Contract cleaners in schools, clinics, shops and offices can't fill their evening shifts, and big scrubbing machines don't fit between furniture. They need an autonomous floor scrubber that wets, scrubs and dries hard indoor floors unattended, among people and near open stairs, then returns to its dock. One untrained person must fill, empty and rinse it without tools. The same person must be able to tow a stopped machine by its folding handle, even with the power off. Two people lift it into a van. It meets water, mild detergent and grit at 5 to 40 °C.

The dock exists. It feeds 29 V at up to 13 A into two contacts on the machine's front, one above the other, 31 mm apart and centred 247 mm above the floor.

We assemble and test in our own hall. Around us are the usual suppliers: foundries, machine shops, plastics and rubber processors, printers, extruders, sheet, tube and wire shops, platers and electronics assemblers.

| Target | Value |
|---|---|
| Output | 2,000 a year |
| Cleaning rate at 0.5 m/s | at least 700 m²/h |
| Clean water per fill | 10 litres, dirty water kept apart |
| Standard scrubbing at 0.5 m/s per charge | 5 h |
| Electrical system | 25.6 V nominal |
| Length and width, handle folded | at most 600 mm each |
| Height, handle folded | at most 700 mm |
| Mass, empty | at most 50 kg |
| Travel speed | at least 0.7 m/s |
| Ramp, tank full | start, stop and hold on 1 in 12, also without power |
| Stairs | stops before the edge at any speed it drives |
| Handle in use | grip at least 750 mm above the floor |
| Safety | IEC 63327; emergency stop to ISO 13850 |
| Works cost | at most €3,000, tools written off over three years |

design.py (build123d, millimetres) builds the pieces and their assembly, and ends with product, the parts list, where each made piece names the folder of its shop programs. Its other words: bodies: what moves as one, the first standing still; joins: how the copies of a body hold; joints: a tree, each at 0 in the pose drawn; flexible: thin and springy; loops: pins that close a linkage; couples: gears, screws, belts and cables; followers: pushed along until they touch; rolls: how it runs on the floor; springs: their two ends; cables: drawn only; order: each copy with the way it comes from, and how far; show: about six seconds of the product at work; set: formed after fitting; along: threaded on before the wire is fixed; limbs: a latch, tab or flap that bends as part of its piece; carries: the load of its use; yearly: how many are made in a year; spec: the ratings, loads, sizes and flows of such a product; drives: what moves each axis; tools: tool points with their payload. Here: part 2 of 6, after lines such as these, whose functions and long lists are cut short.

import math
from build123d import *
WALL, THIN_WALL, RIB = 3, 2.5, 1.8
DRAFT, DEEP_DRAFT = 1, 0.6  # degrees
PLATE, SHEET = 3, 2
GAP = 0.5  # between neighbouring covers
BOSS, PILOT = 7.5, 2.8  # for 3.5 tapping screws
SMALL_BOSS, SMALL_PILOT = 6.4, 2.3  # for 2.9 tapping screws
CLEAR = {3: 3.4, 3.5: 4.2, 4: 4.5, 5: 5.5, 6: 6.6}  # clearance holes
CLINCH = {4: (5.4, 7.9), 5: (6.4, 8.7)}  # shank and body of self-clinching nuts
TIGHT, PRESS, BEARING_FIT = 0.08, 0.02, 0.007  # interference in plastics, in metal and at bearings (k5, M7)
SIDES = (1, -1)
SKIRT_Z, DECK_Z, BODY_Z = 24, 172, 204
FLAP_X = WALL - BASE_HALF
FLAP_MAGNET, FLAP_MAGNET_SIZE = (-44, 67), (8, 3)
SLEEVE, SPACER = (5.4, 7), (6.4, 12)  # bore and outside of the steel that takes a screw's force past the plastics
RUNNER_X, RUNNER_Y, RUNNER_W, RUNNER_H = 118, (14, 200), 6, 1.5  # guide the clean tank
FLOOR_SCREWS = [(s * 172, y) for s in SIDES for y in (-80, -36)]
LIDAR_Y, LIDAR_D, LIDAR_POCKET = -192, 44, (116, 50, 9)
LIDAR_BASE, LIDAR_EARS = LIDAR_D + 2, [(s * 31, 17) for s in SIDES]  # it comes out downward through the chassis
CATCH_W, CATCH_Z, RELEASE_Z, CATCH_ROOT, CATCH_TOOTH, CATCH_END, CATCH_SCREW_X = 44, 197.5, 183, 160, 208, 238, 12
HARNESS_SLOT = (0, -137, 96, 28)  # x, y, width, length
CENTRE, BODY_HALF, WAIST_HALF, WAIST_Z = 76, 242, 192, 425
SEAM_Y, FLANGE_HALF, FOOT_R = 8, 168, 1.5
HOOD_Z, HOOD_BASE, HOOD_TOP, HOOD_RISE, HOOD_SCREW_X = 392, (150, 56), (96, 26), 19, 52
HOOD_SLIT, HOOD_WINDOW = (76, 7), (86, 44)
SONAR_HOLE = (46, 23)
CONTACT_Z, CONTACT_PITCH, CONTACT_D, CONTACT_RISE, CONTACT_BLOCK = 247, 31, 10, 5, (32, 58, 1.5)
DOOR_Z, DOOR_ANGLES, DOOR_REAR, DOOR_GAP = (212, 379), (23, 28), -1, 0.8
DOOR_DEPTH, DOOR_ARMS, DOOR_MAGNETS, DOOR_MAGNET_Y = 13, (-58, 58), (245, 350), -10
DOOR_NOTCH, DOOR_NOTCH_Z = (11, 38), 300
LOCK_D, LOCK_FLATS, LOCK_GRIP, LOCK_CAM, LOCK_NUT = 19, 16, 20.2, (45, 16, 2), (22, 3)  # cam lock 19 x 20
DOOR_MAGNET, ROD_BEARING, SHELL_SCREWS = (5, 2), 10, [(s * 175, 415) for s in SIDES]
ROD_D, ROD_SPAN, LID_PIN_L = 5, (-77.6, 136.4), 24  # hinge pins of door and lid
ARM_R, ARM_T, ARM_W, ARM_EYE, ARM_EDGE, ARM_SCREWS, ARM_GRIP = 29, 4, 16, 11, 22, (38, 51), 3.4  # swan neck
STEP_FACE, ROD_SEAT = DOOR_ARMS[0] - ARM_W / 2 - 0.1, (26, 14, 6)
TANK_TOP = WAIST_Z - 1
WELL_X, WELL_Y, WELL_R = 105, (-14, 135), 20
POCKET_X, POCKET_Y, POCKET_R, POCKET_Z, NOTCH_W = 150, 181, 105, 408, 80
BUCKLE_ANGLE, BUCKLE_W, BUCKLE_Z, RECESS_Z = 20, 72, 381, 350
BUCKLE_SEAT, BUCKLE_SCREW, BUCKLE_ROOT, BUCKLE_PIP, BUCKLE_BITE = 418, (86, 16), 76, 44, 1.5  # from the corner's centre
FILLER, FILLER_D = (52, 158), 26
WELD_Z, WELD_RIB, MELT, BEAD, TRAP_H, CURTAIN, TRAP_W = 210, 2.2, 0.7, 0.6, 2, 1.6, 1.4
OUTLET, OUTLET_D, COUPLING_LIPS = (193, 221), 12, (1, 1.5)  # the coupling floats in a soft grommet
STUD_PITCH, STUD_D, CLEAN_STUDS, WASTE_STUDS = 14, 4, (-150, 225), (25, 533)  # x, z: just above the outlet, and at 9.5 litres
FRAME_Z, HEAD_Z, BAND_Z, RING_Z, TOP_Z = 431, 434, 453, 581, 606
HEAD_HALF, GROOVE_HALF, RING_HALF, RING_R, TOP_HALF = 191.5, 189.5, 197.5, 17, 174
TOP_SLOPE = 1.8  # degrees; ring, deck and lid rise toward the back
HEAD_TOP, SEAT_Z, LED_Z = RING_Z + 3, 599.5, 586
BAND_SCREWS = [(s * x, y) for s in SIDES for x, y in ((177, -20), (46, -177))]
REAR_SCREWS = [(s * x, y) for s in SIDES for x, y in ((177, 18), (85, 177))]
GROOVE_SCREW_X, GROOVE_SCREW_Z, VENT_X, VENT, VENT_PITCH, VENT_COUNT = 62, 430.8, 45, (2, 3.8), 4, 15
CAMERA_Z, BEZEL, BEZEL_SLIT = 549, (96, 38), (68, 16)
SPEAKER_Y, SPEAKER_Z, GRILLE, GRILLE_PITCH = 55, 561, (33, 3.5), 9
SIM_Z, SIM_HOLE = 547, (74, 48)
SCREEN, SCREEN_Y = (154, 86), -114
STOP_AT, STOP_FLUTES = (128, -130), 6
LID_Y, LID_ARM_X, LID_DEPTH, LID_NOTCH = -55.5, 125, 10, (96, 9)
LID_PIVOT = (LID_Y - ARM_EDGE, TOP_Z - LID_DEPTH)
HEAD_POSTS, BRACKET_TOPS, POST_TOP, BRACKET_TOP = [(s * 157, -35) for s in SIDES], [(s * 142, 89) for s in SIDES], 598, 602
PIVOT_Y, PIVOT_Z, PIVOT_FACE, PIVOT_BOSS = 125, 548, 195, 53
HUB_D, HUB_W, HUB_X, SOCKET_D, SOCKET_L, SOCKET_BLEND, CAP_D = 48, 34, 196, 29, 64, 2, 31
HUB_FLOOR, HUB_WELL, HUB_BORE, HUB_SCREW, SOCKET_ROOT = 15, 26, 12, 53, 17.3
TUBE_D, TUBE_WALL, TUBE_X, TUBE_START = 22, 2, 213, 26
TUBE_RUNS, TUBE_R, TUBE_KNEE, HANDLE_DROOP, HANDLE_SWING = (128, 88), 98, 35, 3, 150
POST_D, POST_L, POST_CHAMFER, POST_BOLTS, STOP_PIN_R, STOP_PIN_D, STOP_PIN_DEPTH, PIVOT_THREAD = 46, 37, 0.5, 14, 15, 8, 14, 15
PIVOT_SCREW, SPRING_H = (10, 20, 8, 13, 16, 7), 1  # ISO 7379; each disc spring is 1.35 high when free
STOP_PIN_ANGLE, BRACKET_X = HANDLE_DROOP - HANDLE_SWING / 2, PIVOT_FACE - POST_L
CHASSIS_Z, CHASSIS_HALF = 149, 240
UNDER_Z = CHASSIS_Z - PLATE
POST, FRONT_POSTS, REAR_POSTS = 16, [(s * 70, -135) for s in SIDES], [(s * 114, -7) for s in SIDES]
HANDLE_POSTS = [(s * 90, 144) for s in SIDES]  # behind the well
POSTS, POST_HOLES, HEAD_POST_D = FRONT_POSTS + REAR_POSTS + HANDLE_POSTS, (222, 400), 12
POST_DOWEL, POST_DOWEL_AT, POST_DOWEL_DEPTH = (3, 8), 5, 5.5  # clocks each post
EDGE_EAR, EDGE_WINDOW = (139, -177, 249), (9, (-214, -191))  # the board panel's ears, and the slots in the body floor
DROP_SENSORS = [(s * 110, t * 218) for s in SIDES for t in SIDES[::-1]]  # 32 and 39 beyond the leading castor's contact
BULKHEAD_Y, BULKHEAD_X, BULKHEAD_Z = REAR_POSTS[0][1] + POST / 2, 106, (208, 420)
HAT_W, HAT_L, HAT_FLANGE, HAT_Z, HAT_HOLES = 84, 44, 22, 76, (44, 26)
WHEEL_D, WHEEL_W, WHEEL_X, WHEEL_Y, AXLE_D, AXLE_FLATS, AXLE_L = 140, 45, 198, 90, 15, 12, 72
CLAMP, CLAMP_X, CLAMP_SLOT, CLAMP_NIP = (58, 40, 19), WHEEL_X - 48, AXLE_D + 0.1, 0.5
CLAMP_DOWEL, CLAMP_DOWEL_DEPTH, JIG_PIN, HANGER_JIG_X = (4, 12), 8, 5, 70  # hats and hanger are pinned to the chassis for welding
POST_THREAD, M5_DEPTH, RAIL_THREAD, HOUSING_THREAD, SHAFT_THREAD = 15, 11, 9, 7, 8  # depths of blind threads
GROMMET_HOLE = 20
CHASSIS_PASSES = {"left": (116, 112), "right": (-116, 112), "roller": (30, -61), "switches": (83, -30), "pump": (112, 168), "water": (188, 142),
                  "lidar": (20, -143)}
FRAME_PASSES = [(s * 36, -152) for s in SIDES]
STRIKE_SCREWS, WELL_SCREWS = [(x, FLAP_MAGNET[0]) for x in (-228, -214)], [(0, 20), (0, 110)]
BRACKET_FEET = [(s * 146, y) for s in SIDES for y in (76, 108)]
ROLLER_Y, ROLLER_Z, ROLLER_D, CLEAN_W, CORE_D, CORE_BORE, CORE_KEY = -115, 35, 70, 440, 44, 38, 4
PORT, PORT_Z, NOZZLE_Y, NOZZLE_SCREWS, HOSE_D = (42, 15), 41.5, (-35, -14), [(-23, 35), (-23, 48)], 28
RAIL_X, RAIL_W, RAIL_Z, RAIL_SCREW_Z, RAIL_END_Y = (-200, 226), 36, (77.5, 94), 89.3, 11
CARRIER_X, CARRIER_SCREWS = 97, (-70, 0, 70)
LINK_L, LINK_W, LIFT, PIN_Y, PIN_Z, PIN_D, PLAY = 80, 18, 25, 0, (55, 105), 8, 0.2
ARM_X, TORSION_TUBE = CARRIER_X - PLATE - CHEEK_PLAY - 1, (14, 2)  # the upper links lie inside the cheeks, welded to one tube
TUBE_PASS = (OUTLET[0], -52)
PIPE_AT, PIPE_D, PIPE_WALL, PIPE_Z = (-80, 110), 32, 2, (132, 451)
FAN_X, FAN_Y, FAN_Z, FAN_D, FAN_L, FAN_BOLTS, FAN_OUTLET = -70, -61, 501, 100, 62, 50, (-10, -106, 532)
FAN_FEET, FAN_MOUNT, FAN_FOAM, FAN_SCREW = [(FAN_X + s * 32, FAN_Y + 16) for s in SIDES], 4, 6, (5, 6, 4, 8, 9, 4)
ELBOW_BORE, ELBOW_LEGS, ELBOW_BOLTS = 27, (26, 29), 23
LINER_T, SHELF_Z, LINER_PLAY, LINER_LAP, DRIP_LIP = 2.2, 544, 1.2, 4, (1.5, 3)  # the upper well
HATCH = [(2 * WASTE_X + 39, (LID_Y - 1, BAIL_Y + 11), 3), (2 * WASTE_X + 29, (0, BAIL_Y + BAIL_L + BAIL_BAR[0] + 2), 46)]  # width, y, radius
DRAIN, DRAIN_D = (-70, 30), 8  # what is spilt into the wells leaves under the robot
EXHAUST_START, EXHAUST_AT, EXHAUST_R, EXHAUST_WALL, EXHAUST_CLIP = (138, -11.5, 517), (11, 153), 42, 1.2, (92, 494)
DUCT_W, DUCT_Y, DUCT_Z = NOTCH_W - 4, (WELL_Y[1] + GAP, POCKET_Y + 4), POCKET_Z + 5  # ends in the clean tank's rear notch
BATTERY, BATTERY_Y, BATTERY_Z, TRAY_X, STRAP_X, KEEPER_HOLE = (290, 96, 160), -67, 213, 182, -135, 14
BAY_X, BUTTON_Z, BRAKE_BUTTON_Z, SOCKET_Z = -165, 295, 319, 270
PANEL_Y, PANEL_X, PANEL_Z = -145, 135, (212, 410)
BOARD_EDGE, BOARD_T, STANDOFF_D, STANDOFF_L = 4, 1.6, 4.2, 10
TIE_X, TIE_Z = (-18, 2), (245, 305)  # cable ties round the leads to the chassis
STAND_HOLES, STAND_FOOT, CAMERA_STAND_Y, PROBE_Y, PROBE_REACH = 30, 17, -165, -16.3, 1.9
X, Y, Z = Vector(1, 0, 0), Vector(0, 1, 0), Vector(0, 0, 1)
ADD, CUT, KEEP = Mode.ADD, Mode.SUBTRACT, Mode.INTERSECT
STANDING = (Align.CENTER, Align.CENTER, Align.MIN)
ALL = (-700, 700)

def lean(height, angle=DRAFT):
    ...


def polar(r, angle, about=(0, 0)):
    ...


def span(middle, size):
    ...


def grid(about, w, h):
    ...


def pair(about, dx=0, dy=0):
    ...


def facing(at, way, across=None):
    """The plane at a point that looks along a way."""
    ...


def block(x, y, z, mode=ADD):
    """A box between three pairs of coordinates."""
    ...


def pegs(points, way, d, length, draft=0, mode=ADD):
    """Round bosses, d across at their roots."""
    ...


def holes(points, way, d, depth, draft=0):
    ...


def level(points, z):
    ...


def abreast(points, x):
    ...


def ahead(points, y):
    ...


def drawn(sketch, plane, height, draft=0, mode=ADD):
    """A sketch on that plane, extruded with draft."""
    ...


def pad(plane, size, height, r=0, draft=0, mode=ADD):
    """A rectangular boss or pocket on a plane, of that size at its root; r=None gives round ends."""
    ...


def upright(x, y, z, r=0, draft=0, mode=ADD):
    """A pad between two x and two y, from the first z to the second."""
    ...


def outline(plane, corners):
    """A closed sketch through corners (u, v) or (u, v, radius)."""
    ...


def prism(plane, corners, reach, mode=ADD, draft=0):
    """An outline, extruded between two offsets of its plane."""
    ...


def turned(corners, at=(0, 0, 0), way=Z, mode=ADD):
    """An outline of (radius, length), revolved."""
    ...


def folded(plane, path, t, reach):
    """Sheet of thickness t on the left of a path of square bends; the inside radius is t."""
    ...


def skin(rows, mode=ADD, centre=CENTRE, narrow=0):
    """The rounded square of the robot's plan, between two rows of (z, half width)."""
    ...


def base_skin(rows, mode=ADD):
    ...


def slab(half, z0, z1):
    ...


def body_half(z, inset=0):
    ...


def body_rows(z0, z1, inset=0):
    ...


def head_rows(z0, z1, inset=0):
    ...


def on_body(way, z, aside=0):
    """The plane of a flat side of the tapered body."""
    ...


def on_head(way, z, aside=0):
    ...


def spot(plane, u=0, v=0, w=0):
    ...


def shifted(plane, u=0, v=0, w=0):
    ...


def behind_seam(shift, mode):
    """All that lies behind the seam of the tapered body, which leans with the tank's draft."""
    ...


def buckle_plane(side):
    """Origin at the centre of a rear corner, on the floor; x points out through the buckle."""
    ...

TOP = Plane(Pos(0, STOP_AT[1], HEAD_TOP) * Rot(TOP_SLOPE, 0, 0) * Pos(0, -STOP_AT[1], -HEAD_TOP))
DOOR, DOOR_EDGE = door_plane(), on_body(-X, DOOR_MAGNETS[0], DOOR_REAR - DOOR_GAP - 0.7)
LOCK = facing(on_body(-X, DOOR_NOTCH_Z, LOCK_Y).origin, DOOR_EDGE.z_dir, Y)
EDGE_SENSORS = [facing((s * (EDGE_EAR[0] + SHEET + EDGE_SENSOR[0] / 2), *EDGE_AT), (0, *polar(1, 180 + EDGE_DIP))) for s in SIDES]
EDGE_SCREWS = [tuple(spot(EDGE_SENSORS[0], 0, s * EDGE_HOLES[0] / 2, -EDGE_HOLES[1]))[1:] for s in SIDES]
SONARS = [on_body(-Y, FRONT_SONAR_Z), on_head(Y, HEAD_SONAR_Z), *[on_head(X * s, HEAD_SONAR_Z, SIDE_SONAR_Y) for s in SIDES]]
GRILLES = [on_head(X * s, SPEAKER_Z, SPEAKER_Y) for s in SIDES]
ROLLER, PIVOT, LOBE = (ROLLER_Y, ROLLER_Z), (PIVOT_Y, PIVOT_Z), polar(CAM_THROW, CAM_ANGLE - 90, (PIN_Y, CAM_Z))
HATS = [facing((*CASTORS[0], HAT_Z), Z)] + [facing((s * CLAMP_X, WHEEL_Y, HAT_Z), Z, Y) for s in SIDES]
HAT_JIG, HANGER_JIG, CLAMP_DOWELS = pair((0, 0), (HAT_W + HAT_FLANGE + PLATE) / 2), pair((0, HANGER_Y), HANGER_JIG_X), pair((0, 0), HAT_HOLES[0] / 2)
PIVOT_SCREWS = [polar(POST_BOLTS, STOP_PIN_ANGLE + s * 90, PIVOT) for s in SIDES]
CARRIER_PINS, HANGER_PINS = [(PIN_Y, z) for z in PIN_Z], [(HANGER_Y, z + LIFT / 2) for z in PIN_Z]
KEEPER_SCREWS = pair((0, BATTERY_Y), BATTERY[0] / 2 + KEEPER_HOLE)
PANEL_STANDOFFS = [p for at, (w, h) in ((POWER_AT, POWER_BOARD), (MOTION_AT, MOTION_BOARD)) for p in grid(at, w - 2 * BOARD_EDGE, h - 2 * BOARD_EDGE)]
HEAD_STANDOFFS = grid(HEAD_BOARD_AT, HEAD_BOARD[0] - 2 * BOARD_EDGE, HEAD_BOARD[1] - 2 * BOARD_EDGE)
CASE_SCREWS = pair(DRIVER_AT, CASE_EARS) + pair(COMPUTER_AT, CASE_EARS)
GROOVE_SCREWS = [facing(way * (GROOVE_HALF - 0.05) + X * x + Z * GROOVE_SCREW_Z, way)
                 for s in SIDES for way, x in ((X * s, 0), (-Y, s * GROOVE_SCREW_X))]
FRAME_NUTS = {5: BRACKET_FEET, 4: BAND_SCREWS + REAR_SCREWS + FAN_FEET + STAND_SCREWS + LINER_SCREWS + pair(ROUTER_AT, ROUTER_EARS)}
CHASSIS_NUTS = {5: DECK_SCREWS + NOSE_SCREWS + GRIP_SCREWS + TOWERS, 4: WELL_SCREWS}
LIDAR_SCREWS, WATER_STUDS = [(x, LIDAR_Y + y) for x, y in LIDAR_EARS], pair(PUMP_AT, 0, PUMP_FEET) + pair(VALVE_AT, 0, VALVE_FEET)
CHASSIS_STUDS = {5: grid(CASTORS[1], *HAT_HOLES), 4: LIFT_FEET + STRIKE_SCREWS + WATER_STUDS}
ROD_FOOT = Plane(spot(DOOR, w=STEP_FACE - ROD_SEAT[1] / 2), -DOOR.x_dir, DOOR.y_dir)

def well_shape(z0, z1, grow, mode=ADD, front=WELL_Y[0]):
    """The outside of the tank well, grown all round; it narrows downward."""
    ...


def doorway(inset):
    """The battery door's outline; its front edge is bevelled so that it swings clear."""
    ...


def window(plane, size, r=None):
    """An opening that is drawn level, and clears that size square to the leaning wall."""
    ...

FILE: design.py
def make_door():
    with BuildPart() as door:
        skin(body_rows(BODY_Z, WAIST_Z))
        skin(body_rows(BODY_Z - 1, WAIST_Z + 1, WALL), CUT)
        add(doorway(DOOR_GAP), mode=KEEP)
        split(bisect_by=Plane(DOOR_EDGE.origin, z_dir=DOOR.y_dir.cross(DOOR_EDGE.y_dir)), keep=Keep.BOTTOM)  # land for the gate
        for w in DOOR_ARMS:
            for u in ARM_SCREWS:
                depth = min((point - spot(DOOR, u, 0, w)).length for point, _ in door.part.find_intersection_points(Axis(spot(DOOR, u, 0, w), DOOR.y_dir)))
                pegs([spot(DOOR, u, 0, w)], DOOR.y_dir, SMALL_BOSS, depth + 1.5, -DRAFT)
                holes([spot(DOOR, u, 0, w)], DOOR.y_dir, SMALL_PILOT, 7.2)
        for z in DOOR_MAGNETS:
            seat = on_body(-X, z, DOOR_MAGNET_Y)
            holes([spot(seat, w=-WALL)], seat.z_dir, DOOR_MAGNET[0] + 0.4, 0.5)
        pad(on_body(-X, DOOR_NOTCH_Z, DOOR_REAR).offset(1), (2 * DOOR_NOTCH[0], DOOR_NOTCH[1]), -6, 6, mode=CUT)  # finger notch
        with BuildSketch(facing(spot(LOCK, w=-WALL / 2), DOOR.y_dir, Y)):  # the lock's hole is drawn along the bosses
            Circle(LOCK_D / 2 + PLAY)
            Rectangle(2 * LOCK_D, LOCK_FLATS + 2 * PLAY, mode=KEEP)
        extrude(amount=LOCK_D, both=True, mode=CUT)
    return door.part


def make_rod_seat():
    """Bonded inside the front shell, so that shell, rod and door come off as one. The rod runs along y."""
    width, height, back = ROD_SEAT
    rooms = []
    for inset in (WALL, WALL + THIN_WALL):
        with BuildPart() as room:
            turned([(0, BODY_Z), *[(half - CENTRE, z) for z, half in body_rows(BODY_Z, WAIST_Z, inset)], (0, WAIST_Z)], (-CENTRE, -CENTRE, 0))
        rooms.append(ROD_FOOT.location.inverse() * room.part)
    with BuildPart() as hollow:
        pad(Plane.XY.offset(-back), (width - 2 * THIN_WALL, height - 2 * THIN_WALL + 0.2), 20, 1, DEEP_DRAFT)
        add(rooms[1], mode=KEEP)
    with BuildPart() as cup:
        pad(Plane.XY.offset(-back), (width, height), 20, 3, DEEP_DRAFT)
        add(rooms[0], mode=KEEP)
        add(hollow.part, mode=CUT)
        holes([(0, 0, 0)], Y, ROD_D + 0.2, height)
    return cup.part


def hood_shape(inset, mode=ADD):
    sections = []
    for size, rise, r in ((HOOD_BASE, 0, 6), (HOOD_TOP, HOOD_RISE, 9)):
        with BuildSketch(Plane.XY.offset(rise and rise - inset), mode=Mode.PRIVATE) as section:
            less = (0.3, 0.5) if rise else (1.7, 1.3)
            RectangleRounded(size[0] - 2 * less[0] * inset, size[1] - 2 * less[1] * inset, r - inset / 2)
        sections.append(section.sketch)
    loft(sections, ruled=True, mode=mode)


def make_hood():
    with BuildPart() as room:
        hood_shape(THIN_WALL)
        pegs([(s * HOOD_SCREW_X, 0, 0) for s in SIDES], Z, SMALL_BOSS, HOOD_RISE, -DRAFT, CUT)
    with BuildPart() as hood:
        hood_shape(0)
        fillet(hood.edges().group_by(Axis.Z)[-1], 5)
        add(room.part, mode=CUT)
        holes([(s * HOOD_SCREW_X, 0, 0) for s in SIDES], Z, SMALL_PILOT, 12.5)
        pad(facing((0, -(HOOD_BASE[1] + HOOD_TOP[1]) / 4 + 1.5, 0), Z), HOOD_SLIT, HOOD_RISE, None, DRAFT, CUT)
    return hood.part


def make_contact_block():
    at = [(0, s * CONTACT_PITCH / 2) for s in SIDES]
    with BuildPart() as insulator:
        pad(Plane.XY, CONTACT_BLOCK[:2], CONTACT_BLOCK[2], 13)
        fillet(insulator.edges().group_by(Axis.Z)[-1], 1)
        pegs(level(at, 0), -Z, 8, WALL - 0.2)
        holes(level(at, -WALL), Z, 5.2, 6)
    return insulator.part


def make_body_floor():
    """The ceiling of the lidar slot; its rim centres the front shell."""
    top = BODY_Z + WALL
    with BuildPart() as floor:
        skin(body_rows(BODY_Z, DOOR_Z[0] - 1, WALL + 0.3))
        skin([(top, body_half(top, WALL + 3.4)), (DOOR_Z[0], body_half(top, WALL + 3.2))], CUT)
        block(ALL, (REAR_POSTS[0][1] + POST / 2 - GAP, 400), ALL, CUT)
        block(span(0, 2 * WELL_X), (WELL_Y[0] + 1, 400), ALL, CUT)
        for x, y in POSTS:
            block(span(x, POST + 1), span(y, POST + 1), ALL, CUT)
        x, y, width, length = HARNESS_SLOT
        upright(span(x, width), span(y, length), (BODY_Z, top), 8, mode=CUT)
        holes([(*TUBE_PASS, BODY_Z)], Z, 14, WALL)
        holes(level(FLOOR_SCREWS, BODY_Z), Z, CLEAR[4], WALL)
        holes(level(KEEPER_SCREWS, BODY_Z), Z, CLINCH[4][1] + 1.1, WALL)
        for sensor in EDGE_SENSORS:
            upright(span(sensor.origin.X, EDGE_WINDOW[0]), EDGE_WINDOW[1], (BODY_Z, top), 3, mode=CUT)
    return floor.part


def tank_bay(inset):
    """Cuts the room for the well, and for the two posts behind it, out of the clean tank."""
    well_shape(BODY_Z - 5, WAIST_Z, 1 + inset, CUT, -100)
    for x, y in HANDLE_POSTS:
        upright(span(x, POST + 8 + 2 * inset), (0, y + POST / 2 + 4 + inset), (WAIST_Z, BODY_Z - 5), 4 + inset, DEEP_DRAFT, CUT)


def tank_shape(inset, z0):
    """The clean tank's U, with the hollow under the head and the buckles' finger pockets."""
    with BuildPart() as tank:
        skin(body_rows(z0, TANK_TOP - inset, inset))
        behind_seam(2 * GAP + inset, KEEP)
        tank_bay(inset)
        upright(span(0, 2 * (POCKET_X + inset)), (-200, POCKET_Y + inset), (POCKET_Z - inset, WAIST_Z), POCKET_R + inset, -DRAFT, CUT)
        upright(span(0, NOTCH_W + 2 * inset), (150, 250), (POCKET_Z + 4 - inset, WAIST_Z), draft=-3, mode=CUT)
        for side in SIDES:
            corner, width = buckle_plane(side), BUCKLE_W + 1 + 2 * inset
            pad(shifted(corner, 140, 0, RECESS_Z - inset), (80 + 2 * inset, width), 80, 5 + inset, -DRAFT, CUT)
            pad(shifted(corner, 85, 0, BUCKLE_SEAT - inset), (60, 47 + 2 * inset), 12, 0, -DRAFT, CUT)
    return tank.part


def seam_plan(inset, show, z):
    """The tank's plan at the weld, drawn in by so much on its hidden faces and on the one that shows."""
    with BuildPart() as plan:
        skin(slab(body_half(WELD_Z) - show, *sorted(z)))
        behind_seam(2 * GAP + inset, KEEP)
        tank_bay(inset)
    return plan.part


def weld_rib(z, grow=0):
    return seam_plan(WALL - WELD_RIB - grow, CURTAIN + TRAP_W - grow, z) - seam_plan(WALL + grow, CURTAIN + TRAP_W + WELD_RIB + grow, z)


def weld_edge(side):
    """The rib above or below the seam, as moulded, and the flash trap behind the curtain."""
    add(seam_plan(-GAP, CURTAIN, (WELD_Z, WELD_Z + side * TRAP_H)), mode=CUT)
    add(weld_rib((WELD_Z - side * MELT, WELD_Z + side * TRAP_H)))


def tank_room():
    with BuildPart() as room:
        add(tank_shape(WALL, BODY_Z))
        skin([(z, body_half(WELD_Z) - CURTAIN - TRAP_W - WELD_RIB - lean(z - WELD_Z - TRAP_H)) for z in (BODY_Z, WAIST_Z)], KEEP)
    return room.part


def make_clean_tank():
    screws = [spot(buckle_plane(s), BUCKLE_SCREW[0], t * BUCKLE_SCREW[1], BUCKLE_SEAT) for s in SIDES for t in SIDES]
    with BuildPart() as tank:
        add(tank_shape(0, WELD_Z + PLAY / 2))
        add(tank_room(), mode=CUT)
        weld_edge(1)
        pegs([p - Z * WALL for p in screws], -Z, BOSS, 10.5, DRAFT)
        holes(screws, -Z, PILOT, 11)
        holes([(*FILLER, POCKET_Z)], -Z, FILLER_D, WALL)
        holes([(OUTLET[0], 0, OUTLET[1])], Y, OUTLET_D + 0.05, 15)
        holes([(CLEAN_STUDS[0] + s * STUD_PITCH / 2, 0, CLEAN_STUDS[1]) for s in SIDES], Y, STUD_D + 0.1, 15)
    return tank.part


def make_tank_floor(welded=True):
    top = BODY_Z + WALL
    with BuildPart() as floor:
        skin(body_rows(BODY_Z, WELD_Z - PLAY / 2))
        fillet(floor.edges().group_by(Axis.Z)[0], FOOT_R)
        behind_seam(2 * GAP, KEEP)
        tank_bay(0)
        for side in SIDES:
            upright(span(side * RUNNER_X, RUNNER_W), RUNNER_Y, (BODY_Z, BODY_Z - RUNNER_H), None)
        add(seam_plan(WALL, CURTAIN + TRAP_W + WELD_RIB, (top, WELD_Z)), mode=CUT)
        weld_edge(-1)
        if welded:  # the melt of both ribs spreads into a bead to each side; it is drawn on the floor
            add(weld_rib(span(WELD_Z, WELD_RIB * MELT / BEAD), BEAD))
            add(weld_rib((WELD_Z - MELT, WELD_Z + TRAP_H)), mode=CUT)
        upright(span(0, 38), (CATCH_TOOTH - 3, CATCH_TOOTH + 10), (top, top + THIN_WALL), 4)
        upright(span(0, 32), (CATCH_TOOTH, CATCH_TOOTH + 7), (BODY_Z, BODY_Z + THIN_WALL), 0.8, mode=CUT)
    return floor.part


def make_buckle():
    """A finger plate on the tank's corner, with a sprung tongue whose pip clicks into the waist tray."""
    top, radius = BUCKLE_SEAT + WALL, lambda z, inset=0: body_half(z, inset) - CENTRE
    with BuildPart() as buckle:
        turned([(radius(BUCKLE_Z, WALL), BUCKLE_Z), (radius(BUCKLE_Z), BUCKLE_Z), (radius(TANK_TOP), TANK_TOP), (radius(top, WALL), TANK_TOP),
                (radius(top, WALL), top), (0, top), (0, BUCKLE_SEAT), (radius(BUCKLE_SEAT, WALL), BUCKLE_SEAT)])
        half = [(BUCKLE_PIP - 7, 9), (BUCKLE_ROOT, 9), (BUCKLE_ROOT, 23), (104, 23), (104, BUCKLE_W / 2), (140, BUCKLE_W / 2)]
        prism(Plane.XY, half + [(u, -v) for u, v in half[::-1]], (BUCKLE_Z - 1, WAIST_Z), KEEP, DEEP_DRAFT)
        turned([(0, 0), (3.5, 0), (3.3, 3), (0.8, WAIST_Z + BUCKLE_BITE - top), (0, WAIST_Z + BUCKLE_BITE - top)], (BUCKLE_PIP, 0, top))
        holes([(BUCKLE_PIP, 0, BUCKLE_SEAT)], Z, 3, 4.5)
        holes([(BUCKLE_SCREW[0], s * BUCKLE_SCREW[1], BUCKLE_SEAT) for s in SIDES], Z, CLEAR[3.5], WALL)
    return buckle.part


def make_filler_cap():
    r = FILLER_D / 2
    with BuildPart() as cap:
        turned([(0, 3), (r + 4, 3, 1), (r + 4, 0), (r, 0), (r, -WALL), (r + 0.5, -WALL - 0.5), (r - 1, -7), (r - 2.5, -7), (r - 2.7, 0), (0, 0)])
        pad(Plane.XY.offset(3), (24, 3.5), 8, None, DRAFT)
        holes([(0, 6, 0)], Z, 1.5, 3)  # breather
    return cap.part


# ================================================================ head
def duct_bore(mode=ADD):
    floor = DUCT_Z + THIN_WALL
    pad(facing((0, DUCT_Y[1], (floor + WAIST_Z) / 2), -Y), (DUCT_W - 2 * WALL, WAIST_Z - floor), DUCT_Y[1] - DUCT_Y[0] - WALL, 1.5, DEEP_DRAFT, mode)


def vent_slots(length, mode=ADD):
    for side in SIDES:
        with Locations(facing((side * VENT_X, GROOVE_HALF - WALL - 0.2, GROOVE_SCREW_Z), Y).location), GridLocations(VENT_PITCH, 0, VENT_COUNT, 1):
            Box(*VENT, length, align=STANDING, mode=mode)


def make_waist_tray(drilled=True):
    """The floor of the head; its rim is the black groove. A closed duct under it lets the fan's air out at the back."""
    top = WAIST_Z + WALL
    with BuildPart() as tray:
        skin([(WAIST_Z, GROOVE_HALF - 0.2), (HEAD_Z - 0.2, GROOVE_HALF)])
        skin([(top, GROOVE_HALF - WALL - 0.1), (HEAD_Z, GROOVE_HALF - WALL)], CUT)
        well_shape(WAIST_Z, top, LINER_T + 0.3 - THIN_WALL, CUT)
        holes(level(POSTS, WAIST_Z), Z, SPACER[1] + 0.4, WALL)
        holes(level(HEAD_POSTS, WAIST_Z), Z, 12, WALL)
        holes(level(FRAME_PASSES, WAIST_Z), Z, 28, WALL)
        upright(span(0, DUCT_W), DUCT_Y, (WAIST_Z, DUCT_Z), draft=3)
        duct_bore(CUT)
        holes([(*EXHAUST_AT, top)], -Z, HOSE_D + PLAY, WALL + 1)
        vent_slots(WALL + 2, CUT)
        for screw in GROOVE_SCREWS if drilled else []:
            holes([spot(screw, w=1)], -screw.z_dir, CLEAR[3], WALL + 2)
        holes([spot(buckle_plane(s), BUCKLE_PIP, 0, WAIST_Z) for s in SIDES], Z, 4.8, WALL)
        for d, points in FRAME_NUTS.items():
            holes(level(points, WAIST_Z), Z, CLINCH[d][1] + 1.1, WALL)
    return tray.part


def head_wall(top):
    """The head's wall, with the stepped flange that sits in the waist tray."""
    spigot = GROOVE_HALF - WALL - 0.4
    skin(head_rows(HEAD_Z, top))
    skin(slab(spigot, FRAME_Z, HEAD_Z))
    skin(head_rows(HEAD_Z + THIN_WALL, top + 1, WALL), CUT)
    skin(slab(spigot - THIN_WALL, HEAD_Z, HEAD_Z + WALL), CUT)
    skin(slab(FLANGE_HALF, FRAME_Z - 1, HEAD_Z + 1), CUT)


def make_trim(drilled=True):
    with BuildPart() as trim:
        head_wall(BAND_Z)
        block(ALL, (SEAM_Y, 400), ALL, CUT)
        pegs(level(BAND_SCREWS, HEAD_Z), Z, 9, BAND_Z - HEAD_Z, DEEP_DRAFT)
        holes(level(BAND_SCREWS, BAND_Z), -Z, 5, BAND_Z - FRAME_Z, DEEP_DRAFT)
        for screw in GROOVE_SCREWS:  # lugs behind the waist tray's rim
            pad(facing(spot(screw, w=-WALL - 4.35) + Z * (HEAD_Z - GROOVE_SCREW_Z), Z, screw.x_dir), (SMALL_BOSS, 8), PLAY - WALL - PLATE)
            if drilled:
                holes([spot(screw, w=-WALL)], -screw.z_dir, SMALL_PILOT, 7.2)
    return trim.part


def make_band():
    with BuildPart() as band:
        skin(head_rows(BAND_Z, TOP_Z))
        skin(head_rows(BAND_Z + WALL, TOP_Z + 1, WALL), CUT)
        split(bisect_by=TOP.offset(HEAD_TOP), keep=Keep.BOTTOM)
        skin(slab(FLANGE_HALF + 2, BAND_Z - 1, BAND_Z + 5), CUT)
        block(ALL, (SEAM_Y, 400), ALL, CUT)
        holes(level(BAND_SCREWS, BAND_Z), Z, CLEAR[3.5], WALL)
        pad(on_head(-Y, CAMERA_Z).offset(1), (BEZEL[0] - 4, BEZEL[1] - 4), -6, None, mode=CUT)
    return band.part


def make_bezel():
    with BuildPart() as bezel:
        pad(Plane.XY, BEZEL, 1, None)
        pad(Plane.XY, (BEZEL[0] - 4.2, BEZEL[1] - 4.2), -2, None)
        pad(Plane.XY.offset(-2), (BEZEL[0] - 6, BEZEL[1] - 6), -5, None, 35)
        pad(Plane.XY.offset(1), (BEZEL[0] - 7, BEZEL[1] - 7), -6, None, 35, CUT)
        pad(Plane.XY, BEZEL_SLIT, -8, None, mode=CUT)
    return bezel.part


def make_rear_shell():
    with BuildPart() as bosses:
        for side in SIDES:
            fairing = [polar(PIVOT_BOSS / 2, 115, PIVOT), (CENTRE + 4, PIVOT_Z + 8), (CENTRE + 4, PIVOT_Z - 8), polar(PIVOT_BOSS / 2, -115, PIVOT)]
            prism(Plane.YZ, fairing, (side * PIVOT_FACE, side * FLANGE_HALF))
        skin(head_rows(HEAD_Z, HEAD_TOP, -1.2), KEEP)
        for side in SIDES:
            pegs([(side * PIVOT_FACE, *PIVOT)], -X * side, PIVOT_BOSS, 36, -DRAFT)
        skin(head_rows(HEAD_Z, HEAD_TOP, WALL / 2), CUT)
    with BuildPart() as shell:
        head_wall(TOP_Z)
        split(bisect_by=TOP.offset(HEAD_TOP), keep=Keep.BOTTOM)
        holes(level(REAR_SCREWS, FRAME_Z), Z, CLEAR[4], WALL)
        for side in SIDES:  # the head breathes through the groove's vents
            block(span(side * VENT_X, VENT_PITCH * VENT_COUNT), (FLANGE_HALF + 10, GROOVE_HALF), (FRAME_Z, HEAD_Z), CUT)
        block(ALL, (-400, SEAM_Y + GAP), ALL, CUT)
        add(bosses.part)
        for side in SIDES:
            holes([(side * PIVOT_FACE, PIVOT_Y, PIVOT_Z)], -X * side, POST_D + 2, 45, DEEP_DRAFT)
        for plane in SONARS[1:]:
            window(plane, SONAR_HOLE)
        for plane in GRILLES:
            for row in (-1, 0, 1):
                window(shifted(plane, 0, row * GRILLE_PITCH), GRILLE)
        window(on_head(Y, SIM_Z), SIM_HOLE, 5)
    return shell.part


def make_sim_flap():
    with BuildPart() as flap:
        pad(Plane.XY, (SIM_HOLE[0] + 6, SIM_HOLE[1] + 6), 1.5, 8)
        fillet(flap.edges().group_by(Axis.Z)[-1], 1)
        pad(Plane.XY, SIM_HOLE, -WALL - 0.1, 5)
        pad(Plane.XY.offset(-WALL - 0.1), (SIM_HOLE[0] + 1.2, SIM_HOLE[1] + 1.2), -2, 5.6, 30)  # bead behind the wall
        pad(Plane.XY, (SIM_HOLE[0] - 5, SIM_HOLE[1] - 5), -6, 2.5, mode=CUT)
    return flap.part


def make_light_ring():
    inner = TOP_HALF + GAP
    with BuildPart() as room:
        skin([(RING_Z - 1, RING_HALF - THIN_WALL), (TOP_Z - WALL, RING_HALF - THIN_WALL - 0.4)])
        fillet(room.edges().group_by(Axis.Z)[-1], RING_R - WALL)
        skin([(RING_Z - 2, inner + THIN_WALL - 0.4), (TOP_Z, inner + THIN_WALL)], CUT)
        for angle in range(15, 360, 30):  # ribs that stand on the head's wall
            corner = [math.copysign(CENTRE, v) for v in polar(1, angle)]
            pad(Plane((*polar(RING_HALF - CENTRE - 4, angle, corner), HEAD_TOP), (*polar(1, angle), 0), Z), (10, 1.4), 25, 0, -DEEP_DRAFT, CUT)
    with BuildPart() as ring:
        skin([(RING_Z, RING_HALF), (TOP_Z, RING_HALF - 0.5)])
        fillet(ring.edges().group_by(Axis.Z)[-1], RING_R)
        add(room.part, mode=CUT)
        skin(slab(inner + 5, RING_Z - 1, SEAT_Z - THIN_WALL), CUT)
        skin([(SEAT_Z, inner - 0.1), (TOP_Z + 1, inner + 0.05)], CUT)
        skin(slab(TOP_HALF - 3.5, RING_Z, TOP_Z), CUT)
    return ring.part


def make_top_deck():
    ledge, under, rim = SEAT_Z + WALL, TOP_Z - WALL, TOP_HALF - 6
    cups, plumb = [TOP.to_local_coords(Vector(p)) for p in level(HEAD_POSTS, POST_TOP) + level(BRACKET_TOPS,
                                                                                               BRACKET_TOP)], Vector(0, *polar(1, 90 - TOP_SLOPE))
    with BuildPart() as hollow:
        skin([(SEAT_Z - 1, TOP_HALF - 2.3), (under, TOP_HALF - THIN_WALL)])
        block(ALL, (LID_Y - 1 - WALL, 400), ALL, CUT)
    with BuildPart() as lamp_wall:
        skin([(HEAD_TOP, rim - 0.2), (under + 1, rim)])
        skin([(HEAD_TOP - 1, rim - RIB), (TOP_Z, rim - RIB - 0.25)], CUT)
        block(ALL, (LID_Y - 2, 400), (ledge - 1, TOP_Z), CUT)
    with BuildPart() as deck:
        skin([(SEAT_Z, TOP_HALF), (TOP_Z, TOP_HALF - 0.1)])
        prism(Plane.YZ, [(LID_Y - 1, ledge), (400, ledge), (400, TOP_Z + 1), (LID_Y - 3, TOP_Z + 1), (LID_Y - 1, TOP_Z - 1)], ALL, CUT)
        add(hollow.part, mode=CUT)
        add(lamp_wall.part)
        upright(span(0, SCREEN[0] + GAP), span(SCREEN_Y, SCREEN[1] + GAP), (under, TOP_Z), 1.5, mode=CUT)
        holes([(*STOP_AT, TOP_Z)], -Z, 16.2, WALL)
        # under the lid: the waste tank's opening, screw cups and hinge lugs
        for width, (front, rear), r in HATCH:  # a drip lip reaches down into the upper well
            t, drop = DRIP_LIP
            upright(span(0, width + 2 * t), (front - t, rear + t), (SEAT_Z, SEAT_Z - drop), r + t, DRAFT)
        for width, y, r in HATCH:
            upright(span(0, width), y, (ledge, SEAT_Z - DRIP_LIP[1]), r, DEEP_DRAFT, CUT)
        pegs(cups, plumb, 15, 6, -4)
        holes([p + plumb * WALL for p in cups], plumb, 11, 6, -4)
        holes(cups, plumb, CLEAR[5], WALL)
        y, z = LID_PIVOT
        for x in (LID_ARM_X, -LID_ARM_X):
            block(span(x, ARM_W + 2), (LID_Y - 1, 0), (SEAT_Z, TOP_Z), CUT)
            block(span(x, ARM_W + 2), (LID_Y - 1 - WALL, 0), (SEAT_Z - DRIP_LIP[1], SEAT_Z), CUT)
            for side in SIDES:
                prism(Plane.YZ, [(y - 6, under), (y + 6, under), (y + 5, z - 5, 4.5), (y - 5, z - 5, 4.5)], span(x + side * (ARM_W / 2 + 1.8), WALL))
            holes([(x - LID_PIN_L / 2, y, z)], X, ROD_D, LID_PIN_L)
            holes([(math.copysign(rim - 5, x), y, z)], X * math.copysign(1, x), CLEAR[6], 10)  # way for the mould's pin
    return deck.part


def make_lid():
    under = TOP_Z - WALL
    bosses = [(s * LID_ARM_X, LID_PIVOT[0] + u) for s in SIDES for u in ARM_SCREWS]
    with BuildPart() as lid:
        skin(slab(TOP_HALF - 0.1, under, TOP_Z))
        block(ALL, (-400, LID_Y), ALL, CUT)
        upright(span(0, LID_NOTCH[0]), span(TOP_HALF, 2 * LID_NOTCH[1]), (under, TOP_Z), 7, mode=CUT)
        chamfer(lid.edges().group_by(Axis.Z)[-1], 0.5)
        pegs(level(bosses, under), -Z, SMALL_BOSS + 0.3, under - LID_PIVOT[1], DRAFT)
        holes(level(bosses, LID_PIVOT[1]), Z, SMALL_PILOT, 7.5)
        pegs([(s * 70, 166, under) for s in SIDES], -Z, 9, under - SEAT_Z - WALL)  # pads that it lies on
        for y in (0, 60, 120):
            block(span(0, 2 * LID_ARM_X if y < 100 else 200), span(y, RIB), (under - WALL, under))
        for x in (-100, 0, 100):
            block(span(x, RIB), (-1, 121), (under - WALL, under))
        for x, y in bosses[1::2]:  # these lead the hinges' load into the lid
            upright(span(x, RIB + 0.2), (y + 2.5, 72), (under, under - 6), draft=DRAFT)
    return lid.part


def make_hinge_arm():
    """A swan neck about z; the panel lies on its foot, on the +y side."""
    with BuildPart() as arm:
        with BuildSketch(mode=Mode.PRIVATE) as neck:
            Circle(ARM_R + ARM_T / 2)
            Circle(ARM_R - ARM_T / 2, mode=CUT)
            with Locations((-ARM_T / 2, 0)):
                Rectangle(40, 40, align=(Align.MIN, Align.MAX), mode=KEEP)
            Rectangle(ARM_T, ARM_R, align=(Align.CENTER, Align.MAX))
            Circle(ARM_EYE / 2)
            with Locations((ARM_R, 0)):
                Rectangle(ARM_SCREWS[1] + 5 - ARM_R, ARM_T, align=(Align.MIN, Align.MAX))
        drawn(neck.sketch, Plane.XY, ARM_W / 2, DRAFT)
        holes([(0, 0, 0)], Z, ROD_D + 0.2, ARM_W, -DRAFT)
        mirror(about=Plane.XY)
        holes([(u, 0, 0) for u in ARM_SCREWS], -Y, CLEAR[3], ARM_T)
        holes([(u, -ARM_GRIP, 0) for u in ARM_SCREWS], -Y, 6, ARM_T)
    return arm.part


# ================================================================ handle
def make_handle_tube():
    """Origin on the pivot axis; the arms leave along -y."""
    knee = Vector(0, -TUBE_START - TUBE_RUNS[0] - lean(TUBE_R, TUBE_KNEE / 2), 0)
    corner = knee - Vector(0, *polar(lean(TUBE_R, TUBE_KNEE / 2) + TUBE_RUNS[1] + TUBE_R, TUBE_KNEE))
    arm = [Vector(0, -TUBE_START, 0), knee, corner]
    with BuildPart() as tube:
        with BuildLine():
            FilletPolyline(*[p + X * TUBE_X for p in arm], *[p - X * TUBE_X for p in arm[::-1]], radius=TUBE_R)
        with BuildSketch(facing(arm[0] + X * TUBE_X, -Y)):
            Circle(TUBE_D / 2)
            Circle(TUBE_D / 2 - TUBE_WALL, mode=CUT)
        sweep()
        for side in SIDES:
            holes([(side * TUBE_X, -HUB_SCREW, 0)], X * side, PILOT, TUBE_D)
    return tube.part

def make_handle_hub():
    """The pivot axis is z, the inner face z = 0; the tube's socket points along x."""
    middle, r = TUBE_X - HUB_X, HUB_D / 2
    with BuildPart() as hub:
        turned([(0, 0), (r - 0.3, 0), (r, middle, 30), (r - 0.3, HUB_W, 5), (0, HUB_W)])
        turned([(0, 0), (SOCKET_D / 2, 0), (SOCKET_D / 2, SOCKET_L, 1), (0, SOCKET_L)], (0, 0, middle), X)
        fillet(hub.edges().filter_by(GeomType.BSPLINE), SOCKET_BLEND)
        turned([(10, 0), (r - WALL, 0), (r - WALL - 0.6, HUB_W - WALL, 1.5), (HUB_WELL / 2 + WALL, HUB_W - WALL, 1.5),
                (HUB_WELL / 2 + WALL - 0.3, HUB_FLOOR - WALL), (10.2, HUB_FLOOR - WALL)], mode=CUT)
        for side in SIDES:  # stop ribs
            ray = Plane((0, 0, 0), (*polar(1, 180 + side * HANDLE_SWING / 2), 0), Z)
            pad(shifted(ray, 14, side * (STOP_PIN_D / 2 + 1.6)), (15, WALL), HUB_FLOOR - 1, 0, -DEEP_DRAFT)
            pad(shifted(ray, 17, side * (STOP_PIN_D / 2 + 1.6), HUB_FLOOR - 1), (9, WALL + 0.4), HUB_W - HUB_FLOOR - 1.5, 0, -DEEP_DRAFT)
        reach = 180 - HANDLE_SWING / 2 - 23  # an arched rib backs them
        section = outline(Plane.XZ.rotated((0, 0, -reach)), [(13.3, 0), (15.3, 0), (15.5, HUB_FLOOR - 2), (13.1, HUB_FLOOR - 2)])
        revolve(section, Axis.Z, 2 * reach)
        holes([(0, 0, 0)], Z, HUB_BORE, HUB_W)
        holes([(0, 0, HUB_W)], -Z, HUB_WELL, HUB_W - HUB_FLOOR, DEEP_DRAFT)
        holes([(TUBE_START, 0, middle)], X, TUBE_D + 0.1, SOCKET_L, -DEEP_DRAFT)
        holes([(SOCKET_L, 0, middle)], -X, TUBE_D + 2.2, 1, 45)
        holes([(TUBE_START, 0, middle)], -X, TUBE_D - 1.2, TUBE_START - SOCKET_ROOT, DEEP_DRAFT)
        holes([(HUB_SCREW, 0, middle)], Z, CLEAR[3.5], 20)
        holes([(HUB_SCREW, 0, middle + SOCKET_D / 2 - 1.2)], Z, 8, 5)
    return hub.part


def make_pivot_cap():
    with BuildPart() as cap:
        turned([(0, 2.5), (CAP_D / 2 - 4.5, 2.5), (CAP_D / 2 - 3.5, 1.7), (CAP_D / 2, 1.7, 1), (CAP_D / 2, 0), (HUB_WELL / 2 + 0.25, 0),
                (HUB_WELL / 2 + 0.15, -5), (HUB_WELL / 2 - 0.5, -6), (11.2, -6), (11, 0.3), (0, 0.3)])
    return cap.part


def make_pivot_post():
    with BuildPart() as post:
        Cylinder(POST_D / 2, POST_L, align=STANDING)
        chamfer(post.edges().filter_by(GeomType.CIRCLE), POST_CHAMFER)
        holes([(0, 0, POST_L)], -Z, PIVOT_SCREW[2], PIVOT_THREAD)
        holes([(STOP_PIN_R, 0, POST_L)], -Z, STOP_PIN_D - PRESS, STOP_PIN_DEPTH + 1)
        holes(level(pair((0, 0), 0, POST_BOLTS), 0), Z, 5, M5_DEPTH)
    return post.part


def make_left_handle_bracket():
    x = BRACKET_X
    with BuildPart() as bracket:
        folded(Plane.XZ, [(133, FRAME_Z), (x, FRAME_Z), (x, BRACKET_TOP), (134.5, BRACKET_TOP)], PLATE, ALL)
        prism(Plane.YZ, [(70, 420), (114, 420), (114, 455, 10), (147, 528, 10), (147, 570, 8), (98, 574, 3), (98, 610),
                         (80, 610), (80, 574, 10), (70, 455, 10)], ALL, KEEP)
        holes(level(BRACKET_FEET[:2], FRAME_Z), Z, CLEAR[5], PLATE)
        holes(level(BRACKET_TOPS[:1], BRACKET_TOP), -Z, CLINCH[5][0], PLATE)
        holes(abreast(PIVOT_SCREWS, x), -X, CLEAR[5], PLATE)
        holes([(x, *EXHAUST_CLIP)], -X, CLINCH[4][0], PLATE)
    return bracket.part


def make_right_handle_bracket():
    with BuildPart() as bracket:
        add(make_left_handle_bracket())
        mirror(about=Plane.YZ, mode=Mode.REPLACE)
    return bracket.part


# ================================================================ frame
def make_chassis():
    with BuildPart() as plate:
        base_skin(slab(CHASSIS_HALF, UNDER_Z, CHASSIS_Z))
        for d, (shank, _) in CLINCH.items():
            holes(level(CHASSIS_NUTS[d], UNDER_Z), Z, shank, PLATE)
            holes(level(CHASSIS_STUDS[d], UNDER_Z), Z, d, PLATE)
        holes(level(POSTS, UNDER_Z), Z, CLEAR[6], PLATE)
        holes([(x + POST_DOWEL_AT, y + POST_DOWEL_AT, UNDER_Z) for x, y in POSTS], Z, POST_DOWEL[0] + 0.1, PLATE)
        holes(level([*CHASSIS_PASSES.values(), *DROP_SENSORS], UNDER_Z), Z, GROMMET_HOLE, PLATE)
        holes([(*PIPE_AT, UNDER_Z)], Z, PIPE_D + 7, PLATE)
        holes([(*DRAIN, UNDER_Z)], Z, DRAIN_D + 6, PLATE)
        upright(span(0, LIDAR_BASE + GAP), span(LIDAR_Y, LIDAR_BASE + GAP), (UNDER_Z, CHASSIS_Z), 4, mode=CUT)
        holes(level(LIDAR_SCREWS, UNDER_Z), Z, CLINCH[4][0], PLATE)
        holes([spot(hat, *p, UNDER_Z - HAT_Z) for hat in HATS for p in HAT_JIG] + level(HANGER_JIG, UNDER_Z), Z, JIG_PIN, PLATE)
    return plate.part


def make_hat_bracket():
    """Carries a wheel or the front castor; its underside is z = 0."""
    half, top = HAT_W / 2, UNDER_Z - HAT_Z - PLATE
    with BuildPart() as hat:
        folded(Plane.XZ, [(-half - HAT_FLANGE, top), (-half, top), (-half, 0), (half, 0), (half, top), (half + HAT_FLANGE, top)], PLATE, span(0, HAT_L))
        holes(level(grid((0, 0), *HAT_HOLES), 0), Z, CLINCH[5][0], PLATE)
        holes(level(CLAMP_DOWELS, 0), Z, CLAMP_DOWEL[0] + PLAY, PLATE)
        holes(level(HAT_JIG, top), Z, JIG_PIN, PLATE)
    return hat.part


def make_axle_clamp():
    """Its slot is shallower than the axle is across its flats, so that the screws nip it."""
    with BuildPart() as clamp:
        block(span(0, CLAMP[0]), span(0, CLAMP[1]), (-CLAMP[2], 0))
        block(span(0, CLAMP_SLOT), ALL, (CLAMP_NIP - AXLE_FLATS, 0), CUT)
        holes(level(grid((0, 0), *HAT_HOLES), 0), -Z, CLEAR[5], CLAMP[2])
        holes(level(CLAMP_DOWELS, 0), -Z, CLAMP_DOWEL[0] - PRESS, CLAMP_DOWEL_DEPTH + 1)
    return clamp.part


def make_post():
    length = WAIST_Z - CHASSIS_Z
    with BuildPart() as post:
        Box(POST, POST, length, align=STANDING)
        holes([(0, 0, 0)], Z, 6, POST_THREAD)
        holes([(0, 0, length)], -Z, 6, POST_THREAD)
        holes([(POST_DOWEL_AT, POST_DOWEL_AT, 0)], Z, POST_DOWEL[0] - PRESS, POST_DOWEL_DEPTH + 2)
        holes([(0, -POST / 2, z - CHASSIS_Z) for z in POST_HOLES], Y, 4, POST)
    return post.part


def make_head_post():
    with BuildPart() as post:
        Cylinder(HEAD_POST_D / 2, POST_TOP - FRAME_Z, align=STANDING)
        holes([(0, 0, 0)], Z, 5, M5_DEPTH)
        holes([(0, 0, POST_TOP - FRAME_Z)], -Z, 5, M5_DEPTH)
    return post.part


def make_upper_frame():
    under = FRAME_Z - PLATE
    with BuildPart() as frame:
        skin(slab(GROOVE_HALF - WALL - 1, under, FRAME_Z))
        upright(span(0, 2 * WELL_X), WELL_Y, (under, FRAME_Z), WELL_R, mode=CUT)
        for d, points in FRAME_NUTS.items():
            holes(level(points, under), Z, CLINCH[d][0], PLATE)
        for d, points in ((STANDOFF_D, HEAD_STANDOFFS), (CLEAR[6], POSTS), (CLEAR[5], HEAD_POSTS), (GROMMET_HOLE, FRAME_PASSES), (HOSE_D + 1, [EXHAUST_AT])):
            holes(level(points, under), Z, d, PLATE)
        for screw in GROOVE_SCREWS:  # notches for the trim's lugs
            pad(screw, (SMALL_BOSS + 1.6, 10), -12.5, mode=CUT)
    return frame.part


def make_left_bulkhead():
    with BuildPart() as wall:
        prism(Plane.XZ, [(body_half(z, 5), z, 2) for z in BULKHEAD_Z] + [(BULKHEAD_X, z, 2) for z in BULKHEAD_Z[::-1]], (-BULKHEAD_Y - SHEET, -BULKHEAD_Y))
        holes(ahead([(REAR_POSTS[0][0], z) for z in POST_HOLES] + SHELL_SCREWS[:1], BULKHEAD_Y), Y, CLEAR[4], SHEET)
        holes(ahead([OUTLET], BULKHEAD_Y), Y, GROMMET_HOLE, SHEET)
    return wall.part


def make_right_bulkhead():
    """Its two tabs are the strikes of the door's magnets; a finger passes between them. The lock's cam swings into its slot."""
    side, back, strike = on_body(-X, sum(DOOR_MAGNETS) / 2), -BULKHEAD_Y - SHEET, 0.5 - WALL - DOOR_MAGNET[1]
    edge = Plane(side.origin, side.z_dir, side.y_dir)
    with BuildPart() as wall:
        folded(edge, [(-190, back), (strike, back), (strike, 16)], SHEET, span(0, 300))
        for reach in ((-150, -68), (-25, 25), (68, 150)):
            prism(edge, [(-12, -20), (0, -20), (0, 20), (-12, 20)], reach, CUT)
        block((-300, -BULKHEAD_X), ALL, BULKHEAD_Z, KEEP)
        holes(ahead([(REAR_POSTS[1][0], z) for z in POST_HOLES] + SHELL_SCREWS[1:], BULKHEAD_Y), Y, CLEAR[4], SHEET)
        holes(ahead(pair(CLEAN_STUDS, STAND_HOLES / 2), BULKHEAD_Y), Y, CLEAR[3], SHEET)
        holes(ahead(pair(CLEAN_STUDS, STUD_PITCH / 2), BULKHEAD_Y), Y, 6, SHEET)
        pad(facing(spot(LOCK, 0, 6, -LOCK_GRIP - LOCK_CAM[2] / 2), Y, LOCK.z_dir), (LOCK_CAM[2] + 2, 34), 2 * LOCK_CAM[0], None, mode=CUT)
    return wall.part


def make_board_panel():
    """Two ears, bent forward, carry the edge sensors."""
    (low, high), (ear, tip, ear_top) = PANEL_Z, EDGE_EAR
    half = [(50, low + 18, 4), (50, low, 2), (200, low, 0), (200, ear_top, 0), (PANEL_X, ear_top, 1), (PANEL_X, high, 12), (55, high, 2), (55, high - 16, 4)]
    with BuildPart() as panel:
        folded(Plane.XY, [(-ear, tip), (-ear, PANEL_Y), (ear, PANEL_Y), (ear, tip)], SHEET, PANEL_Z)
        prism(Plane.XZ, half + [(-x, z, r) for x, z, r in half[::-1]], ALL, KEEP)
        holes(abreast(EDGE_SCREWS, -200), X, CLEAR[3], 400)
        holes([(x, PANEL_Y, z) for x, _ in FRONT_POSTS for z in POST_HOLES], Y, CLEAR[4], SHEET)
        holes(ahead(PANEL_STANDOFFS, PANEL_Y), Y, STANDOFF_D, SHEET)
        holes(ahead(CASE_SCREWS, PANEL_Y), Y, CLINCH[4][0], SHEET)
        holes([(x - s * 1.7, PANEL_Y, z) for s, x in zip(SIDES, TIE_X) for z in TIE_Z], Y, 5, SHEET)
    return panel.part


def make_battery_tray():
    floor, (front, rear) = BODY_Z + WALL, span(BATTERY_Y, BATTERY[1] + 2 + 2 * SHEET)
    with BuildPart() as tray:
        folded(Plane.YZ, [(front, BRAKE_BUTTON_Z + 13), (front, floor), (rear, floor), (rear, 245)], SHEET, span(0, 2 * TRAY_X))
        prism(Plane.XZ, [(BAY_X + 17, 245, 4), (300, 245), (300, 400), (BAY_X + 17, 400)], ALL, CUT)
        holes(level(FLOOR_SCREWS, floor), Z, CLEAR[3.5], SHEET)
        holes(level(KEEPER_SCREWS, floor), Z, CLINCH[4][0], SHEET)
        holes([(BAY_X, front, z) for z in (BUTTON_Z, BRAKE_BUTTON_Z)], Y, 16.3, SHEET)
        pad(facing((BAY_X, front, SOCKET_Z), Y), (12, 22), SHEET, 1, mode=CUT)
        pad(facing((STRAP_X, front, 234), Y), (23, 3), rear - front, None, mode=CUT)
    return tray.part


def make_battery_pad():
    with BuildPart() as mat:
        pad(Plane.XY, (BATTERY[0] - 4, BATTERY[1] - 4), BATTERY_Z - BODY_Z - WALL - SHEET, 5)
    return mat.part


def make_battery_keeper():
    with BuildPart() as keeper:
        folded(Plane.XZ, [(0, 28), (0, 0), (22, 0)], SHEET, span(0, BATTERY[1] - 3))
        holes([(KEEPER_HOLE, 0, 0)], Z, CLEAR[4], SHEET)
    return keeper.part


def make_flap_strike():
    face = FLAP_X + 4
    with BuildPart() as strike:
        folded(Plane.XZ, [(-206, UNDER_Z), (face, UNDER_Z), (face, FLAP_MAGNET[1] - 5)], SHEET, span(-FLAP_MAGNET[0], 14))
        holes(level(STRIKE_SCREWS, UNDER_Z), -Z, CLEAR[4], SHEET)
    return strike.part


def make_stand():
    """Carries the colour camera; its face is y = 0."""
    camera = (0, CAMERA_Z - FRAME_Z)
    with BuildPart() as stand:
        folded(Plane.YZ, [(0, camera[1] + 10), (0, 0), (STAND_FOOT + 8, 0)], SHEET, span(0, 44))
        holes(level(pair((0, STAND_FOOT), STAND_HOLES / 2), 0), Z, CLEAR[4], SHEET)
        holes(ahead(pair(camera, STAND_HOLES / 2), 0), Y, CLEAR[3], SHEET)
    return stand.part


def make_camera_plate():
    with BuildPart() as plate:
        pad(Plane.XY, (2 * HOOD_SCREW_X + 14, 22), SHEET, 3)
        holes(level(pair((0, 0), HOOD_SCREW_X) + pair((0, 0), STAND_HOLES / 2), 0), Z, CLEAR[3], SHEET)
        Hole(5)
    return plate.part


def make_fan_bracket():
    back, axis = FAN_Y - SHEET, (FAN_X, FAN_Z)
    with BuildPart() as bracket:
        folded(Plane.YZ, [(back, FAN_Z + 38), (back, FRAME_Z), (FAN_Y + 25, FRAME_Z)], SHEET, span(FAN_X, 84))
        holes(level(FAN_FEET, FRAME_Z), Z, CLEAR[4], SHEET)
        holes(ahead([axis], back), Y, ELBOW_BORE, SHEET)
        holes(ahead(pair(axis, ELBOW_BOLTS), back), Y, CLINCH[4][0], SHEET)
        holes(ahead(grid(axis, FAN_BOLTS, FAN_BOLTS), back), Y, CLEAR[5], SHEET)
    return bracket.part


# ================================================================ lift
def make_link_hanger():
    with BuildPart() as hanger:
        folded(Plane.XZ, [(CARRIER_X, 40), (CARRIER_X, UNDER_Z), (-CARRIER_X, UNDER_Z), (-CARRIER_X, 40)], PLATE, ALL)
        prism(Plane.YZ, [(56, 150), (89, 150), (89, 56, 8), (68, 56, 8), (56, 110, 8)], ALL, KEEP)
        holes(abreast(HANGER_PINS, -CARRIER_X), X, PIN_D + PLAY, 2 * CARRIER_X)
        holes(level(HANGER_JIG, UNDER_Z), -Z, JIG_PIN, PLATE)
    return hanger.part


def make_carrier():
    front = ROLLER_Y + RAIL_W / 2
    with BuildPart() as carrier:
        folded(Plane.XY, [(-CARRIER_X, 20), (-CARRIER_X, front), (CARRIER_X, front), (CARRIER_X, 20)], PLATE, (0, 130))
        prism(Plane.YZ, [(-110, 81), (-62, 81, 15), (-32, 60, 15), (-32, 27, 3), (-12, 27, 6), (11, 48, 10), (11, 115, 8),
                         (-12, 115, 8), (-30, 106, 10), (-110, 106)], ALL, KEEP)
        holes(abreast(CARRIER_PINS, -CARRIER_X), X, PIN_D + PLAY, 2 * CARRIER_X)
        holes(abreast(NOZZLE_SCREWS, -CARRIER_X), X, CLEAR[3], 2 * CARRIER_X)
        holes([(x, front, RAIL_SCREW_Z) for x in CARRIER_SCREWS], Y, CLEAR[4], PLATE)
    return carrier.part


def make_link():
    with BuildPart() as link:
        pad(facing((LINK_L / 2, 0, 0), Z), (LINK_L + LINK_W, LINK_W), PLATE, None)
        holes([(0, 0, 0), (LINK_L, 0, 0)], Z, PIN_D + 2, PLATE)
    return link.part


def make_torsion_tube():
    """Makes the two upper links turn as one, so that the module rises level."""
    d, wall = TORSION_TUBE
    with BuildPart() as tube:
        Cylinder(d / 2, 2 * (ARM_X - PLATE))
        Hole(d / 2 - wall)
    return tube.part
